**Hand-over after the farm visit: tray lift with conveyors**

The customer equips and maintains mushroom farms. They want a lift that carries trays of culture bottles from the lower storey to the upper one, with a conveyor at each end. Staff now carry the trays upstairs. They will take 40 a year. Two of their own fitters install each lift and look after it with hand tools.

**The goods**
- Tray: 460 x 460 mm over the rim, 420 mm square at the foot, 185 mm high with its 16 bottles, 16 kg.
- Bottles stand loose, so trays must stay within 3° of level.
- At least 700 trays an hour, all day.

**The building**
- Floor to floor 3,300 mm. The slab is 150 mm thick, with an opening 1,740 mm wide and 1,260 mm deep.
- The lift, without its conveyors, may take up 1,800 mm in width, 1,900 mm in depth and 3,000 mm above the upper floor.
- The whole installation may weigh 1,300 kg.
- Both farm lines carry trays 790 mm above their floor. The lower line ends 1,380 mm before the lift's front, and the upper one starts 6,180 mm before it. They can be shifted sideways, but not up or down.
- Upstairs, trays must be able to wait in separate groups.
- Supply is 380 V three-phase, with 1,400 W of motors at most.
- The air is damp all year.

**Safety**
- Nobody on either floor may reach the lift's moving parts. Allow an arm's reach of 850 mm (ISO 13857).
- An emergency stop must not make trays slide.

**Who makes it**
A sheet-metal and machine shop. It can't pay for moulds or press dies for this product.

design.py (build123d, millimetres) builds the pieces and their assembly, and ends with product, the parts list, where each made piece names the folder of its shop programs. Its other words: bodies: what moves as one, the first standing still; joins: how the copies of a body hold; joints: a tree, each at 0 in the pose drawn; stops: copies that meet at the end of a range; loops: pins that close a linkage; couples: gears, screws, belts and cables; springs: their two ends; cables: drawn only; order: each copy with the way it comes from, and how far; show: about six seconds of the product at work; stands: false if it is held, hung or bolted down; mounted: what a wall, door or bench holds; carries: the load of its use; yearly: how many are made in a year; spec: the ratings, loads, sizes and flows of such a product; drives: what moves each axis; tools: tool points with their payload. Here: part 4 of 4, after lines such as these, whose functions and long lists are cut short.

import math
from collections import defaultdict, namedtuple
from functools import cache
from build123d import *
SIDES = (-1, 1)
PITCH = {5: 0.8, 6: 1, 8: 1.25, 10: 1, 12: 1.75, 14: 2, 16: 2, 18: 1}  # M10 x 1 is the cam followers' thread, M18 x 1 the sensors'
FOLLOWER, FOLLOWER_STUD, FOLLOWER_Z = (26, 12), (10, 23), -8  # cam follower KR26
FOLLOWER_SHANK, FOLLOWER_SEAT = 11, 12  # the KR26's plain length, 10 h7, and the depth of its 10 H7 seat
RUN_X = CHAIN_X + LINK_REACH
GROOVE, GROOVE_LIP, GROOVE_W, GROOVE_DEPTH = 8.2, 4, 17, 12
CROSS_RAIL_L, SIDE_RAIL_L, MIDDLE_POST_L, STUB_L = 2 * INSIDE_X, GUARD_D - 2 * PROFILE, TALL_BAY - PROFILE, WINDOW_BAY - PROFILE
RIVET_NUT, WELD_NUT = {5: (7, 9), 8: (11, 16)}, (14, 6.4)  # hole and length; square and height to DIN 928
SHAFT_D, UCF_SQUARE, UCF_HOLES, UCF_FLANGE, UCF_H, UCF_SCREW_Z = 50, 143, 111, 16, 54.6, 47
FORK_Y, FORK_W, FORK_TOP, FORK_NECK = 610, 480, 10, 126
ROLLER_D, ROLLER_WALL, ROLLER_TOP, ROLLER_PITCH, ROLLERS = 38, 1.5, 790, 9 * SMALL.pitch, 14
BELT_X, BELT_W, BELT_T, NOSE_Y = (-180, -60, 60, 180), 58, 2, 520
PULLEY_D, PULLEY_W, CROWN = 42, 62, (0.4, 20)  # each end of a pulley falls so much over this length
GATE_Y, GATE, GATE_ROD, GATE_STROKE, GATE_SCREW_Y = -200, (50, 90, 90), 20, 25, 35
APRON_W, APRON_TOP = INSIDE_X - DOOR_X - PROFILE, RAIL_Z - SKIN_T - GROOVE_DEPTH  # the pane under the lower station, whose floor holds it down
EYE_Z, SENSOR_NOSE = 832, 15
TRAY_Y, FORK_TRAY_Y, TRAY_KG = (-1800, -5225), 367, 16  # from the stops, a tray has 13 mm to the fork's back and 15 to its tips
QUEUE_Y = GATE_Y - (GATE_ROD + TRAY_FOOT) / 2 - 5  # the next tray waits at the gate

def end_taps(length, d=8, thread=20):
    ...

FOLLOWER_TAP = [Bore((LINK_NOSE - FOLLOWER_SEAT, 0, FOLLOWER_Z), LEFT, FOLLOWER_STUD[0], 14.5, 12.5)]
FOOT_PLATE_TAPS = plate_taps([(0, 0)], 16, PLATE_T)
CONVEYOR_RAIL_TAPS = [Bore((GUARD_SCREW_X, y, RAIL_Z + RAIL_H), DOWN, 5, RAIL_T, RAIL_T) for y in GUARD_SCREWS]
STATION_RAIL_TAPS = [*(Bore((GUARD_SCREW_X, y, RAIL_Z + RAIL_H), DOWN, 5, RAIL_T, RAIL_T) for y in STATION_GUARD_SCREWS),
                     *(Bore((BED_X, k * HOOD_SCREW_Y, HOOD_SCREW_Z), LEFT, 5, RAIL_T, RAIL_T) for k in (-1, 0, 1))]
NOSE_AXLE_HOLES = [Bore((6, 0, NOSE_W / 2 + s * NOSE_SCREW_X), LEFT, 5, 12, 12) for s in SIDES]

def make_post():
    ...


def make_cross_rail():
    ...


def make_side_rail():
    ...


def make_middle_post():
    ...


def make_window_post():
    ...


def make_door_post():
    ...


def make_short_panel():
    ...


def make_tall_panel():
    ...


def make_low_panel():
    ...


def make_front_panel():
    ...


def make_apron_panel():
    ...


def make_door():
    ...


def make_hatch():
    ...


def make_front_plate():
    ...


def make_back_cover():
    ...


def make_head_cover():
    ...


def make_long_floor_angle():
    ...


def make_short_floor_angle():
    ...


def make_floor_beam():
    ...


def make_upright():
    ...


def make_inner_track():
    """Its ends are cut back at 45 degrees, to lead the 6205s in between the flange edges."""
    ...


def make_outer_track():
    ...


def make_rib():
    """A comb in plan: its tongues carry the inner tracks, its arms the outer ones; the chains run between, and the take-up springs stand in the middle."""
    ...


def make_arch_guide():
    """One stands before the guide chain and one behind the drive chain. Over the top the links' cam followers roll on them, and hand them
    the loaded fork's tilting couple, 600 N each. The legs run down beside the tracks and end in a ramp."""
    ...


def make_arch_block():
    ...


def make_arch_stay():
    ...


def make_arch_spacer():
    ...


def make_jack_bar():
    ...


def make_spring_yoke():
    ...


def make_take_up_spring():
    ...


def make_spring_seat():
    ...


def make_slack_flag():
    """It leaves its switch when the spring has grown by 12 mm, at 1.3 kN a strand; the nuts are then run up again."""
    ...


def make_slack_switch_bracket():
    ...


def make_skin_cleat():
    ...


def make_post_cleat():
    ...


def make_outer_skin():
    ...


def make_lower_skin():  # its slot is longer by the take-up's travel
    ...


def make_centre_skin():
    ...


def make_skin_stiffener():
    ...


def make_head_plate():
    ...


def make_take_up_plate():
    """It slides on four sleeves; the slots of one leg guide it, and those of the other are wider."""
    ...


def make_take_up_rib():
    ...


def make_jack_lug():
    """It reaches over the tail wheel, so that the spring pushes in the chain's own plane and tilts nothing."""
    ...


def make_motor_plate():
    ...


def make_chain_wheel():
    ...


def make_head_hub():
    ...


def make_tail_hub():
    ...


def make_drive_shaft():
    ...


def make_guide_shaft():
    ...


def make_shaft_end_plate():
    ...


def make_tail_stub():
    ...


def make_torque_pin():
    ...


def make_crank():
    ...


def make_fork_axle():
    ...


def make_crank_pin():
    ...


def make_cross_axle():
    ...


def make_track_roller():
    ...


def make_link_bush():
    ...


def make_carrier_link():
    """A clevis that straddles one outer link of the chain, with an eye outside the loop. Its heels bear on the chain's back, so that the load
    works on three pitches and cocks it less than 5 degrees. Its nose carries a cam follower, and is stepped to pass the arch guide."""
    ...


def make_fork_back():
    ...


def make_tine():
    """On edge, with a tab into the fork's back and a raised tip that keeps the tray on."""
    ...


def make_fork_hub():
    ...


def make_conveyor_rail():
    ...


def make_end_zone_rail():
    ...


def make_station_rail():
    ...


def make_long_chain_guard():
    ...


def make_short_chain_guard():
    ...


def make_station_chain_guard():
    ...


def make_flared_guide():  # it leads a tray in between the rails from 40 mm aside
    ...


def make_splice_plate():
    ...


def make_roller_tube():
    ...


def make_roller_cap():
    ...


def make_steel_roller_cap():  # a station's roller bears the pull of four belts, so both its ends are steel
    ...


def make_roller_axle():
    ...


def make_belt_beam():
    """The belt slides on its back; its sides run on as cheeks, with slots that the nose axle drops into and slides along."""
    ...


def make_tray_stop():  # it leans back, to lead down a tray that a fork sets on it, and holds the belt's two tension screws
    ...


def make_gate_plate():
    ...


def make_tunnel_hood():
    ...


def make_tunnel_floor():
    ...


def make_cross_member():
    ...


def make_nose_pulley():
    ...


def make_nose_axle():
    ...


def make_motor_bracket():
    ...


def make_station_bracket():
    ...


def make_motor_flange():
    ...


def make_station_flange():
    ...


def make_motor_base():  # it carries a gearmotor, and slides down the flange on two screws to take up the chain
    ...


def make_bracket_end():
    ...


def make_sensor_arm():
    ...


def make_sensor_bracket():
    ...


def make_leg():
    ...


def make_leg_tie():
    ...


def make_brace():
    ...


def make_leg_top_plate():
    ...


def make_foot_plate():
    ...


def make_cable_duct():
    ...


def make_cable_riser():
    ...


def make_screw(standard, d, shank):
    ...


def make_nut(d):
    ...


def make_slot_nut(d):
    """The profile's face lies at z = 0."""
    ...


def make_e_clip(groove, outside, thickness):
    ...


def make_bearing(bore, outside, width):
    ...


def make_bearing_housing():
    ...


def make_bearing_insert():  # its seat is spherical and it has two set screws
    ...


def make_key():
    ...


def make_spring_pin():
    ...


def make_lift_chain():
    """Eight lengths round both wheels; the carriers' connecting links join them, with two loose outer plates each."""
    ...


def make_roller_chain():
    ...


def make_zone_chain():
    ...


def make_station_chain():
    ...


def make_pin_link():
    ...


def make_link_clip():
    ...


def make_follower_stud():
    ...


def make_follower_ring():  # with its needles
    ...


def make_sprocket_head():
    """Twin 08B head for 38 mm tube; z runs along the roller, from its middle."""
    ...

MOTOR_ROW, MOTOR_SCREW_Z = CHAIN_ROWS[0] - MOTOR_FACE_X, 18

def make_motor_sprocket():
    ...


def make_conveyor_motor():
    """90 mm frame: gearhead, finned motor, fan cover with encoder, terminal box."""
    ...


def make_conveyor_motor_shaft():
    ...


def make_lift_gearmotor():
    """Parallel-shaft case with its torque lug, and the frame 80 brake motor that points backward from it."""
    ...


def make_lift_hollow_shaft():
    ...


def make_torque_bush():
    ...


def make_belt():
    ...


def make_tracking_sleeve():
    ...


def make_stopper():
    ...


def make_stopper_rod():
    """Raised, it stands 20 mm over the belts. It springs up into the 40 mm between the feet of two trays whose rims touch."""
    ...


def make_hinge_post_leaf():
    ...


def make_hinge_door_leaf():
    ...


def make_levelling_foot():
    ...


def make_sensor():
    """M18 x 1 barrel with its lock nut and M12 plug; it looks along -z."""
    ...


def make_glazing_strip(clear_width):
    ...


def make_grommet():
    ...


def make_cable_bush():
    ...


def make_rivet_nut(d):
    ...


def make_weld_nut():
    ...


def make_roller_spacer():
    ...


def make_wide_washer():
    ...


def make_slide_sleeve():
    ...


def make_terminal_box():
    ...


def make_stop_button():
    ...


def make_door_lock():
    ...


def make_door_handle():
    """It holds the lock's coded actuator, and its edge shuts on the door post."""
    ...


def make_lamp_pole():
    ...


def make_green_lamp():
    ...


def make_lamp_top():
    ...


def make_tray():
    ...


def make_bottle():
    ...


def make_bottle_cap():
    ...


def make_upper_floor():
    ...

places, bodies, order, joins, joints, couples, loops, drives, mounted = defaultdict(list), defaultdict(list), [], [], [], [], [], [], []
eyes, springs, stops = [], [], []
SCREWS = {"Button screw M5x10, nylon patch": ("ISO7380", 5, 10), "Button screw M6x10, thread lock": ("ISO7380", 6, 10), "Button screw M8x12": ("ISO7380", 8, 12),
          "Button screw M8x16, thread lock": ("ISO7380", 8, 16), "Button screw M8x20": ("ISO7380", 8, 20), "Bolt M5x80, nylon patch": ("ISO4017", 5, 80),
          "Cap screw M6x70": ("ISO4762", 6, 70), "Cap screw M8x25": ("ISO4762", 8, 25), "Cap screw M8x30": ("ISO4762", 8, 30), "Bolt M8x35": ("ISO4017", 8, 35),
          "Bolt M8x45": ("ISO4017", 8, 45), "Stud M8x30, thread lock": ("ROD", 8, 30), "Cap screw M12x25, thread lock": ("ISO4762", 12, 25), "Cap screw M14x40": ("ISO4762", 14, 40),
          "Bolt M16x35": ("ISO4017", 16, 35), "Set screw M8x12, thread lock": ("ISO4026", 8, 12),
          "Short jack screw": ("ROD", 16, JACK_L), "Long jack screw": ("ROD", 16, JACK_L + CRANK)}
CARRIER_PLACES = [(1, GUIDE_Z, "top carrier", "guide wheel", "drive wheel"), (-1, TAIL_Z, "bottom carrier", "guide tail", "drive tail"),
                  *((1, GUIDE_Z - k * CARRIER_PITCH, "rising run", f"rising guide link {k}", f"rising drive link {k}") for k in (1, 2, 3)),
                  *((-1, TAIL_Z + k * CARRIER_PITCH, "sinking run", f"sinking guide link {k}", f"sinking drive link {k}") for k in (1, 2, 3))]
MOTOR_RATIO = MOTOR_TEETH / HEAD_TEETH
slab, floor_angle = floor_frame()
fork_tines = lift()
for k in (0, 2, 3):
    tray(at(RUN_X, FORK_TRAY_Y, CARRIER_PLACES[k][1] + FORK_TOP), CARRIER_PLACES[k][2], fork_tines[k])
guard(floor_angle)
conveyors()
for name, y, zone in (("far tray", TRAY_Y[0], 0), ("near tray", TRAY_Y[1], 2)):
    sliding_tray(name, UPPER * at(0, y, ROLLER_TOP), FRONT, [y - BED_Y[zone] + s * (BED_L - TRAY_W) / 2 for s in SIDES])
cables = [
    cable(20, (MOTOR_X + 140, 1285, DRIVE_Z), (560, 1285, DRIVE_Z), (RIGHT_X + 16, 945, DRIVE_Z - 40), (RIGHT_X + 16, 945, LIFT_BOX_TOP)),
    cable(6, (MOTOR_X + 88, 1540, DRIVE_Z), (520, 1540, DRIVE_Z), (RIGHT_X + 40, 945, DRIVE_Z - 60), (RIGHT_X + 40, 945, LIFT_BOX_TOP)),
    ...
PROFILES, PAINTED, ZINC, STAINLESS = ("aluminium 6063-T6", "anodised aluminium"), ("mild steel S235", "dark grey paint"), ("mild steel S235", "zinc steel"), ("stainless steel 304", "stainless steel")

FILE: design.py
MADE = {
    PROFILES: ("Post", "Cross rail", "Side rail", "Middle post", "Window post", "Door post"),
    ("aluminium 6063-T6", "aluminium"): ("Cable duct", "Cable riser"),
    ("aluminium 5052-H32", "dark grey paint"): ("Back cover", "Head cover", "Hatch", "Door", "Tunnel hood"),
    ("aluminium 6061-T6", "aluminium"): ("Nose pulley", "Front plate"),
    ("acrylic", "clear"): ("Short panel", "Tall panel", "Low panel", "Front panel", "Apron panel"),
    PAINTED: ("Long floor angle", "Short floor angle", "Floor beam", "Upright", "Inner track", "Outer track", "Rib", "Jack bar", "Skin cleat", "Post cleat",
              "Arch block", "Spring yoke", "Slack switch bracket"),
    ZINC: ("Head plate", "Take-up plate", "Take-up rib", "Jack lug", "Spring seat", "Slack flag", "Motor plate", "Shaft end plate", "Arch stay", "Arch spacer"),
    ("spring steel", "dark grey paint"): ("Take-up spring",),
    ("structural steel S355", "zinc steel"): ("Tail stub", "Crank", "Torque pin"),
    ("steel C45", "blackened steel"): ("Chain wheel", "Head hub", "Tail hub", "Carrier link", "Drive shaft", "Guide shaft", "Arch guide"),
    ("alloy steel 42CrMo4", "blackened steel"): ("Fork axle", "Crank pin", "Cross axle"),
    ("free-cutting steel 11SMnPb30", "zinc steel"): ("Roller axle", "Nose axle"),
    ("free-cutting steel 11SMnPb30", "blackened steel"): ("Steel roller cap",),
    ("acetal (POM)", "white plastic"): ("Track roller",),
    ("acetal (POM)", "black plastic"): ("Roller cap",),
    ("phosphor bronze", "bronze"): ("Link bush",),
    STAINLESS: ("Outer skin", "Centre skin", "Fork back", "Fork hub", "Tine", "Conveyor rail", "Station rail", "Splice plate", "Roller tube", "Belt beam",
                "Cross member", "Motor bracket", "Motor flange", "Sensor bracket", "Leg", "Leg tie", "Leg top plate", "Foot plate", "Skin stiffener", "Tray stop", "Brace",
                "Lower skin", "Long chain guard", "Short chain guard", "Station chain guard", "Station bracket", "Station flange", "Bracket end",
                "Flared guide", "Sensor arm", "Gate plate", "Tunnel floor", "End zone rail", "Motor base"),
}
TAPPED = {"Foot plate": FOOT_PLATE_TAPS, "Middle post": end_taps(MIDDLE_POST_L), "Carrier link": FOLLOWER_TAP, "Nose axle": NOSE_AXLE_HOLES,
          "Conveyor rail": CONVEYOR_RAIL_TAPS, "End zone rail": CONVEYOR_RAIL_TAPS, "Station rail": STATION_RAIL_TAPS}
PLANNED = {name: {"threads": [{"male": False, "d": h.d, "pitch": PITCH[h.d], "from": h.at, "to": tuple(Vector(h.at) + Vector(h.along) * h.thread)} for h in holes]}
           for name, holes in TAPPED.items()}


def bought(name, material, finish, grams, *threads, **words):
    """threads: (male, diameter, from, to)"""
    listed = [{"male": male, "d": d, "pitch": PITCH[d], "from": a, "to": b} for male, d, a, b in threads]
    return {"bought": name, "material": material, "finish": finish, "grams": grams, **({"threads": listed} if listed else {}), **words}


LIFT_MOTOR = "shaft-mounted helical geared motor 380 V 750 W 1400 rpm, gearbox 158:1, 760 N m at the output, with spring brake 4 N m, flywheel fan and encoder"
CONVEYOR_MOTOR = "three-phase geared motor 380 V 120 W 1350 rpm, 90 mm frame, gearbox 12.5:1, with encoder"
FLANGE_UNIT, TOWER = "flange bearing unit UCF210", "LED signal tower lamp 24 V 3 W"
CAM_FOLLOWER, DOOR_HINGE = "sealed cam follower KR26 with hexagon socket", "hinge for 80 mm profile"
STOPPER = "solenoid pallet stopper 24 V 48 W, 25 mm stroke, raised by its spring, with position sensor"
BOUGHT = {
    **{name: {"bought": f"{standard} M{d}x{shank}", "finish": "zinc steel"} for name, (standard, d, shank) in SCREWS.items()},
    "Nut M8": {"bought": "ISO4032 M8"}, "Nut M14": {"bought": "ISO4032 M14"}, "Nut M16": {"bought": "ISO4032 M16"}, "E-clip 9": {"bought": "DIN6799 9"},
    "Bearing 6001": {"bought": "BEARING 6001"}, "Bearing 6205": {"bought": "BEARING 6205"},  # both sealed (2RS)
    "E-clip 19": bought("E-clip DIN 6799 for a 19 mm groove", "spring steel", "blackened steel", 8),
    "Slot nut M8": bought("T-slot nut M8, groove 8", "steel", "zinc steel", 14, (False, 8, (0, 0, -GROOVE_LIP), (0, 0, -GROOVE_LIP - 7))),
    "Slot nut M5": bought("T-slot nut M5, groove 8", "steel", "zinc steel", 16, (False, 5, (0, 0, -1), (0, 0, -GROOVE_LIP - 6))),
    "Key": bought("parallel key DIN 6885 A 14 x 9 x 56", "steel", "steel", 52),
    "Spring pin": bought("spring pin ISO 8752 8 x 40", "spring steel", "steel", 9),
    "Bearing housing": bought(FLANGE_UNIT, "cast iron", "#2f4a44 paint", 1600),
    "Bearing insert": bought(FLANGE_UNIT, "steel", "blackened steel", 800, (False, 8, (0, 31, UCF_SCREW_Z), (0, 25, UCF_SCREW_Z))),
    "Lift chain": bought("roller chain 16B-1, 8 matched lengths of 51 links, 60 kN", "steel", "blackened steel", 28500),
    "Pin link": bought("connecting link 16B with extended pins", "steel", "blackened steel", 66),
    "Link clip": bought("spring clip for a 16B connecting link", "spring steel", "blackened steel", 5),
    "Cam follower, thread lock": bought(CAM_FOLLOWER, "steel", "steel", 27, (True, 10, (0, 0, -FOLLOWER_SHANK), (0, 0, -FOLLOWER_STUD[1]))),
    "Cam follower ring": bought(CAM_FOLLOWER, "steel", "steel", 33),
    "Wide washer M8": bought("washer DIN 9021 M8", "steel", "zinc steel", 6),
    "Slide sleeve": bought("spacer sleeve 8.2 x 14 x 10", "steel", "zinc steel", 8),
    "Torque bush": bought("rubber bush 30 x 50 x 36 for the torque arm", "rubber NBR", "black rubber", 55),
    "Tracking sleeve": bought("crowned PU tracking sleeve for a 38 mm roller", "TPU", "grey rubber", 17),
    "Stopper": bought(STOPPER, "steel", "aluminium", 1500, *((False, 6, (0, s * GATE_SCREW_Y, 0), (0, s * GATE_SCREW_Y, -12)) for s in SIDES)),
    "Stopper rod": bought(STOPPER, "steel", "steel", 440),
    "Hinge post leaf": bought(DOOR_HINGE, "zinc", "black paint", 150),
    "Hinge door leaf": bought(DOOR_HINGE, "zinc", "black paint", 150),
    "Door lock": bought("safety switch with guard locking, 2 NC, 24 V", "PA6-GF30", "#c0281e plastic", 350),
    "Door handle": bought("door handle with latch and coded actuator", "PA6-GF30", "black plastic", 280),
    "Roller chain": bought("roller chain 08B-1, 30 links", "steel", "blackened steel", 265),
    "Zone chain": bought("roller chain 08B-1, 46 links", "steel", "blackened steel", 400),
    "Station chain": bought("roller chain 08B-1, 48 links", "steel", "blackened steel", 425),
    "Sprocket head": bought("twin sprocket head 08B 12 teeth for 38 mm roller tube", "PA6-GF30", "black plastic", 55),
    "Steel sprocket head": bought("steel twin sprocket head 08B 12 teeth for 38 mm roller tube", "steel", "blackened steel", 290),
    "Motor sprocket": bought("sprocket 08B 16 teeth, bore 15", "steel", "blackened steel", 330, (False, 8, (0, 20, MOTOR_SCREW_Z), (0, 7.5, MOTOR_SCREW_Z))),
    "Conveyor gearmotor": bought(CONVEYOR_MOTOR, "aluminium", "#26221f paint", 4700),
    "Conveyor gearmotor shaft": bought(CONVEYOR_MOTOR, "steel", "steel", 105),
    "Lift gearmotor": bought(LIFT_MOTOR, "cast iron", "#3d4446 paint", 39000),
    "Lift gearmotor shaft": bought(LIFT_MOTOR, "steel", "steel", 5000),
    "Belt": bought("flat conveyor belt 58 x 2, white PU, spliced in place", "TPU", "white rubber", 510),
    "Levelling foot": bought("levelling foot M16, pad 80 with anchor holes", "steel", "blackened steel", 420, (True, 16, (0, 0, 30), (0, 0, 140))),
    "Photo-eye": bought("diffuse photoelectric sensor M18 24 V", "brass", "chrome", 60, (True, 18, (0, 0, 0), (0, 0, -SENSOR_NOSE))),
    "Proximity switch": bought("inductive proximity sensor M18 24 V, 12 mm range", "brass", "chrome", 60, (True, 18, (0, 0, 0), (0, 0, -SENSOR_NOSE))),
    **{name: bought("glazing channel for 3 mm panes in groove 8, " + cut, "rubber EPDM", "grey rubber", grams)
       for name, cut, grams in (("Glazing strip", "side length", 65), ("Front glazing strip", "front length", 100), ("Apron glazing strip", "apron length", 45))},
    "Grommet": bought("rubber grommet 22", "rubber", "black rubber", 2),
    "Cable bush": bought("rubber cable bush 40", "rubber", "black rubber", 3),
    "Rivet nut M5": bought("flush rivet nut M5", "steel", "zinc steel", 1.5, (False, 5, (0, 0, 0), (0, 0, -RIVET_NUT[5][1]))),
    "Rivet nut M8": bought("flush rivet nut M8", "steel", "zinc steel", 5, (False, 8, (0, 0, 0), (0, 0, -RIVET_NUT[8][1]))),
    "Weld nut": bought("square weld nut DIN 928 M8", "steel", "dark grey paint", 7, (False, 8, (0, 0, 0), (0, 0, WELD_NUT[1]))),
    "Roller spacer": bought("spacer ring 12.2 x 16 x 6", "steel", "zinc steel", 4),
    "Terminal box": bought("terminal box IP65 with glands, earth terminal and keyed multipole connector to the cabinet", "aluminium", "grey paint", 750),
    "Stop button": bought("emergency stop button in its box, 2 NC, 24 V", "PC", "#c0281e plastic", 190),
    "Lamp pole": bought(TOWER, "aluminium", "aluminium", 180, (True, 8, (0, 0, 0), (0, 0, -16))),
    "Green lamp": bought(TOWER, "PC", "#2cf58c plastic", 60),
    "Lamp top": bought(TOWER, "PC", "#6b8070 plastic", 130),
    "Tray": bought("tray for 16 culture bottles", "PP", "#1650b4 plastic", 800, prop=True),
    "Bottle": bought("culture bottle 1100 ml, filled", "PP", "#77675f plastic", 930, prop=True),
    "Bottle cap": bought("culture bottle cap", "PP", "white plastic", 20, prop=True),
    "Upper floor": {"bought": "the building's concrete floor with the lift's opening, no part of the machine", "finish": "#8f8d80 paint", "prop": True},
}

if __name__ == "__main__":
    def copies(name, piece):
        return [place * piece for place in places[name]]

    assembly = Compound(children=[
        *copies("Post", make_post()),  # Post
        *copies("Cross rail", make_cross_rail()),  # Cross rail
        *copies("Side rail", make_side_rail()),  # Side rail
        *copies("Middle post", make_middle_post()),  # Middle post
        *copies("Window post", make_window_post()),  # Window post
        *copies("Cable duct", make_cable_duct()),  # Cable duct
        *copies("Cable riser", make_cable_riser()),  # Cable riser
        *copies("Back cover", make_back_cover()),  # Back cover
        *copies("Head cover", make_head_cover()),  # Head cover
        *copies("Nose pulley", make_nose_pulley()),  # Nose pulley
        *copies("Short panel", make_short_panel()),  # Short panel
        *copies("Tall panel", make_tall_panel()),  # Tall panel
        *copies("Long floor angle", make_long_floor_angle()),  # Long floor angle
        *copies("Short floor angle", make_short_floor_angle()),  # Short floor angle
        *copies("Floor beam", make_floor_beam()),  # Floor beam
        *copies("Upright", make_upright()),  # Upright
        *copies("Inner track", make_inner_track()),  # Inner track
        *copies("Outer track", make_outer_track()),  # Outer track
        *copies("Rib", make_rib()),  # Rib
        *copies("Jack bar", make_jack_bar()),  # Jack bar
        *copies("Skin cleat", make_skin_cleat()),  # Skin cleat
        *copies("Post cleat", make_post_cleat()),  # Post cleat
        *copies("Front plate", make_front_plate()),  # Front plate
        *copies("Head plate", make_head_plate()),  # Head plate
        *copies("Take-up plate", make_take_up_plate()),  # Take-up plate
        *copies("Motor plate", make_motor_plate()),  # Motor plate
        *copies("Shaft end plate", make_shaft_end_plate()),  # Shaft end plate
        *copies("Arch guide", make_arch_guide()),  # Arch guide
        *copies("Arch stay", make_arch_stay()),  # Arch stay
        *copies("Tail stub", make_tail_stub()),  # Tail stub
        *copies("Crank", make_crank()),  # Crank
        *copies("Torque pin", make_torque_pin()),  # Torque pin
        *copies("Chain wheel", make_chain_wheel()),  # Chain wheel
        *copies("Head hub", make_head_hub()),  # Head hub
        *copies("Tail hub", make_tail_hub()),  # Tail hub
        *copies("Carrier link", make_carrier_link()),  # Carrier link
        *copies("Drive shaft", make_drive_shaft()),  # Drive shaft
        *copies("Guide shaft", make_guide_shaft()),  # Guide shaft
        *copies("Fork axle", make_fork_axle()),  # Fork axle
        *copies("Crank pin", make_crank_pin()),  # Crank pin
        *copies("Cross axle", make_cross_axle()),  # Cross axle
        *copies("Roller axle", make_roller_axle()),  # Roller axle
        *copies("Nose axle", make_nose_axle()),  # Nose axle
        *copies("Track roller", make_track_roller()),  # Track roller
        *copies("Roller cap", make_roller_cap()),  # Roller cap
        *copies("Steel roller cap", make_steel_roller_cap()),  # Steel roller cap
        *copies("Link bush", make_link_bush()),  # Link bush
        *copies("Outer skin", make_outer_skin()),  # Outer skin
        *copies("Centre skin", make_centre_skin()),  # Centre skin
        *copies("Fork back", make_fork_back()),  # Fork back
        *copies("Fork hub", make_fork_hub()),  # Fork hub
        *copies("Tine", make_tine()),  # Tine
        *copies("Conveyor rail", make_conveyor_rail()),  # Conveyor rail
        *copies("End zone rail", make_end_zone_rail()),  # End zone rail
        *copies("Station rail", make_station_rail()),  # Station rail
        *copies("Splice plate", make_splice_plate()),  # Splice plate
        *copies("Roller tube", make_roller_tube()),  # Roller tube
        *copies("Belt beam", make_belt_beam()),  # Belt beam
        *copies("Cross member", make_cross_member()),  # Cross member
        *copies("Motor bracket", make_motor_bracket()),  # Motor bracket
        *copies("Motor flange", make_motor_flange()),  # Motor flange
        *copies("Motor base", make_motor_base()),  # Motor base
        *copies("Sensor bracket", make_sensor_bracket()),  # Sensor bracket
        *copies("Leg", make_leg()),  # Leg
        *copies("Leg tie", make_leg_tie()),  # Leg tie
        *copies("Leg top plate", make_leg_top_plate()),  # Leg top plate
        *copies("Foot plate", make_foot_plate()),  # Foot plate
        *copies("Skin stiffener", make_skin_stiffener()),  # Skin stiffener
        *copies("Tray stop", make_tray_stop()),  # Tray stop
        *copies("Brace", make_brace()),  # Brace
        *copies("Door post", make_door_post()),  # Door post
        *copies("Hatch", make_hatch()),  # Hatch
        *copies("Door", make_door()),  # Door
        *copies("Tunnel hood", make_tunnel_hood()),  # Tunnel hood
        *copies("Low panel", make_low_panel()),  # Low panel
        *copies("Front panel", make_front_panel()),  # Front panel
        *copies("Apron panel", make_apron_panel()),  # Apron panel
        *copies("Arch block", make_arch_block()),  # Arch block
        *copies("Spring yoke", make_spring_yoke()),  # Spring yoke
        *copies("Slack switch bracket", make_slack_switch_bracket()),  # Slack switch bracket
        *copies("Take-up rib", make_take_up_rib()),  # Take-up rib
        *copies("Jack lug", make_jack_lug()),  # Jack lug
        *copies("Spring seat", make_spring_seat()),  # Spring seat
        *copies("Slack flag", make_slack_flag()),  # Slack flag
        *copies("Arch spacer", make_arch_spacer()),  # Arch spacer
        *copies("Take-up spring", make_take_up_spring()),  # Take-up spring
        *copies("Lower skin", make_lower_skin()),  # Lower skin
        *copies("Long chain guard", make_long_chain_guard()),  # Long chain guard
        *copies("Short chain guard", make_short_chain_guard()),  # Short chain guard
        *copies("Station chain guard", make_station_chain_guard()),  # Station chain guard
        *copies("Station bracket", make_station_bracket()),  # Station bracket
        *copies("Station flange", make_station_flange()),  # Station flange
        *copies("Bracket end", make_bracket_end()),  # Bracket end
        *copies("Flared guide", make_flared_guide()),  # Flared guide
        *copies("Sensor arm", make_sensor_arm()),  # Sensor arm
        *copies("Gate plate", make_gate_plate()),  # Gate plate
        *copies("Tunnel floor", make_tunnel_floor()),  # Tunnel floor
        *copies("Nut M8", make_nut(8)),  # Nut M8
        *copies("Nut M14", make_nut(14)),  # Nut M14
        *copies("Nut M16", make_nut(16)),  # Nut M16
        *copies("E-clip 9", make_e_clip(9, 18.5, 1.1)),  # E-clip 9
        *copies("Bearing 6001", make_bearing(12, 28, 8)),  # Bearing 6001
        *copies("Bearing 6205", make_bearing(25, 52, 15)),  # Bearing 6205
        *copies("E-clip 19", make_e_clip(19, 37, 1.75)),  # E-clip 19
        *copies("Slot nut M8", make_slot_nut(8)),  # Slot nut M8
        *copies("Slot nut M5", make_slot_nut(5)),  # Slot nut M5
        *copies("Key", make_key()),  # Key
        *copies("Spring pin", make_spring_pin()),  # Spring pin
        *copies("Bearing housing", make_bearing_housing()),  # Bearing housing
        *copies("Bearing insert", make_bearing_insert()),  # Bearing insert
        *copies("Lift chain", make_lift_chain()),  # Lift chain
        *copies("Pin link", make_pin_link()),  # Pin link
        *copies("Link clip", make_link_clip()),  # Link clip
        *copies("Cam follower, thread lock", make_follower_stud()),  # Cam follower, thread lock
        *copies("Cam follower ring", make_follower_ring()),  # Cam follower ring
        *copies("Wide washer M8", make_wide_washer()),  # Wide washer M8
        *copies("Slide sleeve", make_slide_sleeve()),  # Slide sleeve
        *copies("Torque bush", make_torque_bush()),  # Torque bush
        *copies("Tracking sleeve", make_tracking_sleeve()),  # Tracking sleeve
        *copies("Stopper", make_stopper()),  # Stopper
        *copies("Stopper rod", make_stopper_rod()),  # Stopper rod
        *copies("Hinge post leaf", make_hinge_post_leaf()),  # Hinge post leaf
        *copies("Hinge door leaf", make_hinge_door_leaf()),  # Hinge door leaf
        *copies("Door lock", make_door_lock()),  # Door lock
        *copies("Door handle", make_door_handle()),  # Door handle
        *copies("Roller chain", make_roller_chain()),  # Roller chain
        *copies("Zone chain", make_zone_chain()),  # Zone chain
        *copies("Station chain", make_station_chain()),  # Station chain
        *copies("Sprocket head", make_sprocket_head()),  # Sprocket head
        *copies("Steel sprocket head", make_sprocket_head()),  # Steel sprocket head
        *copies("Motor sprocket", make_motor_sprocket()),  # Motor sprocket
        *copies("Conveyor gearmotor", make_conveyor_motor()),  # Conveyor gearmotor
        *copies("Conveyor gearmotor shaft", make_conveyor_motor_shaft()),  # Conveyor gearmotor shaft
        *copies("Lift gearmotor", make_lift_gearmotor()),  # Lift gearmotor
        *copies("Lift gearmotor shaft", make_lift_hollow_shaft()),  # Lift gearmotor shaft
        *copies("Belt", make_belt()),  # Belt
        *copies("Levelling foot", make_levelling_foot()),  # Levelling foot
        *copies("Photo-eye", make_sensor()),  # Photo-eye
        *copies("Proximity switch", make_sensor()),  # Proximity switch
        *copies("Glazing strip", make_glazing_strip(SIDE_RAIL_L)),  # Glazing strip
        *copies("Front glazing strip", make_glazing_strip(CROSS_RAIL_L)),  # Front glazing strip
        *copies("Apron glazing strip", make_glazing_strip(APRON_W)),  # Apron glazing strip
        *copies("Grommet", make_grommet()),  # Grommet
        *copies("Cable bush", make_cable_bush()),  # Cable bush
        *copies("Rivet nut M5", make_rivet_nut(5)),  # Rivet nut M5
        *copies("Rivet nut M8", make_rivet_nut(8)),  # Rivet nut M8
        *copies("Weld nut", make_weld_nut()),  # Weld nut
        *copies("Roller spacer", make_roller_spacer()),  # Roller spacer
        *copies("Terminal box", make_terminal_box()),  # Terminal box
        *copies("Stop button", make_stop_button()),  # Stop button
        *copies("Lamp pole", make_lamp_pole()),  # Lamp pole
        *copies("Green lamp", make_green_lamp()),  # Green lamp
        *copies("Lamp top", make_lamp_top()),  # Lamp top
        *copies("Tray", make_tray()),  # Tray
        *copies("Bottle", make_bottle()),  # Bottle
        *copies("Bottle cap", make_bottle_cap()),  # Bottle cap
        *copies("Upper floor", make_upper_floor()),  # Upper floor
        *copies("Button screw M5x10, nylon patch", make_screw(*SCREWS["Button screw M5x10, nylon patch"])),  # Button screw M5x10, nylon patch
        *copies("Button screw M6x10, thread lock", make_screw(*SCREWS["Button screw M6x10, thread lock"])),  # Button screw M6x10, thread lock
        *copies("Bolt M5x80, nylon patch", make_screw(*SCREWS["Bolt M5x80, nylon patch"])),  # Bolt M5x80, nylon patch
        *copies("Button screw M8x12", make_screw(*SCREWS["Button screw M8x12"])),  # Button screw M8x12
        *copies("Button screw M8x16, thread lock", make_screw(*SCREWS["Button screw M8x16, thread lock"])),  # Button screw M8x16, thread lock
        *copies("Button screw M8x20", make_screw(*SCREWS["Button screw M8x20"])),  # Button screw M8x20
        *copies("Cap screw M6x70", make_screw(*SCREWS["Cap screw M6x70"])),  # Cap screw M6x70
        *copies("Cap screw M8x25", make_screw(*SCREWS["Cap screw M8x25"])),  # Cap screw M8x25
        *copies("Cap screw M8x30", make_screw(*SCREWS["Cap screw M8x30"])),  # Cap screw M8x30
        *copies("Bolt M8x35", make_screw(*SCREWS["Bolt M8x35"])),  # Bolt M8x35
        *copies("Bolt M8x45", make_screw(*SCREWS["Bolt M8x45"])),  # Bolt M8x45
        *copies("Stud M8x30, thread lock", make_screw(*SCREWS["Stud M8x30, thread lock"])),  # Stud M8x30, thread lock
        *copies("Cap screw M12x25, thread lock", make_screw(*SCREWS["Cap screw M12x25, thread lock"])),  # Cap screw M12x25, thread lock
        *copies("Cap screw M14x40", make_screw(*SCREWS["Cap screw M14x40"])),  # Cap screw M14x40
        *copies("Bolt M16x35", make_screw(*SCREWS["Bolt M16x35"])),  # Bolt M16x35
        *copies("Set screw M8x12, thread lock", make_screw(*SCREWS["Set screw M8x12, thread lock"])),  # Set screw M8x12, thread lock
        *copies("Short jack screw", make_screw(*SCREWS["Short jack screw"])),  # Short jack screw
        *copies("Long jack screw", make_screw(*SCREWS["Long jack screw"])),  # Long jack screw
    ])

FEED = 1440
TRAY_RUN = math.radians(FEED) * MOTOR_RATIO * ROLLER_D / 2
INFEED = FORK_TRAY_Y - QUEUE_Y
product = {
    "name": "Circulating tray lift with belt stations and roller conveyor",
    "yearly": 40,
    "pieces": {**{name: {"folder": name.lower().replace(" ", "_").replace("-", "_"), "material": material, "finish": finish, **PLANNED.get(name, {})}
                  for (material, finish), names in MADE.items() for name in names}, **BOUGHT},
    "bodies": dict(bodies),
    "joins": joins,
    "joints": joints,
    "stops": stops,
    "springs": springs,
    "loops": loops,
    "couples": couples,
    "drives": drives,
    "tools": [{"on": fork_tines[k][1], "at": (RUN_X, FORK_TRAY_Y, CARRIER_PLACES[k][1] + FORK_TOP), "payload_kg": TRAY_KG} for k in (0, 2, 3, 4)],  # all eight forks carry; these four are the worst unbalance
    "cables": cables,
    "order": order,
    "show": [{"light": True, "seconds": 0.5},
             {"move": {"gate": GATE_STROKE}, "seconds": 0.2},
             {"move": {"lift": 180, "next tray": INFEED, "lower station": -math.degrees(2 * INFEED / (PULLEY_D + BELT_T)) / MOTOR_RATIO,
                       **dict.fromkeys(("upper station", "zone 1", "zone 2", "zone 3"), FEED), "far tray": TRAY_RUN, "near tray": TRAY_RUN}, "seconds": 5.5, "steady": True},
             {"move": {"gate": 0}, "seconds": 0.2}],
    "carries": [{"on": fork_tines[2], "newtons": 2 * 9.81 * TRAY_KG}],  # the static proof load of a carrier
    "stands": False,
    # Anchors hold the foot rib (6 x M12), the front post cleats (M12) and the feet of both stations (2 x M8 each) on their floors;
    "mounted": mounted,
    "spec": {"grams": 970000, "volts": 380, "watts": 1400},  # an estimate: 690 kg for the lift, 35 kg for each of 7.4 m of conveyor, 20 kg for the floor frame
}
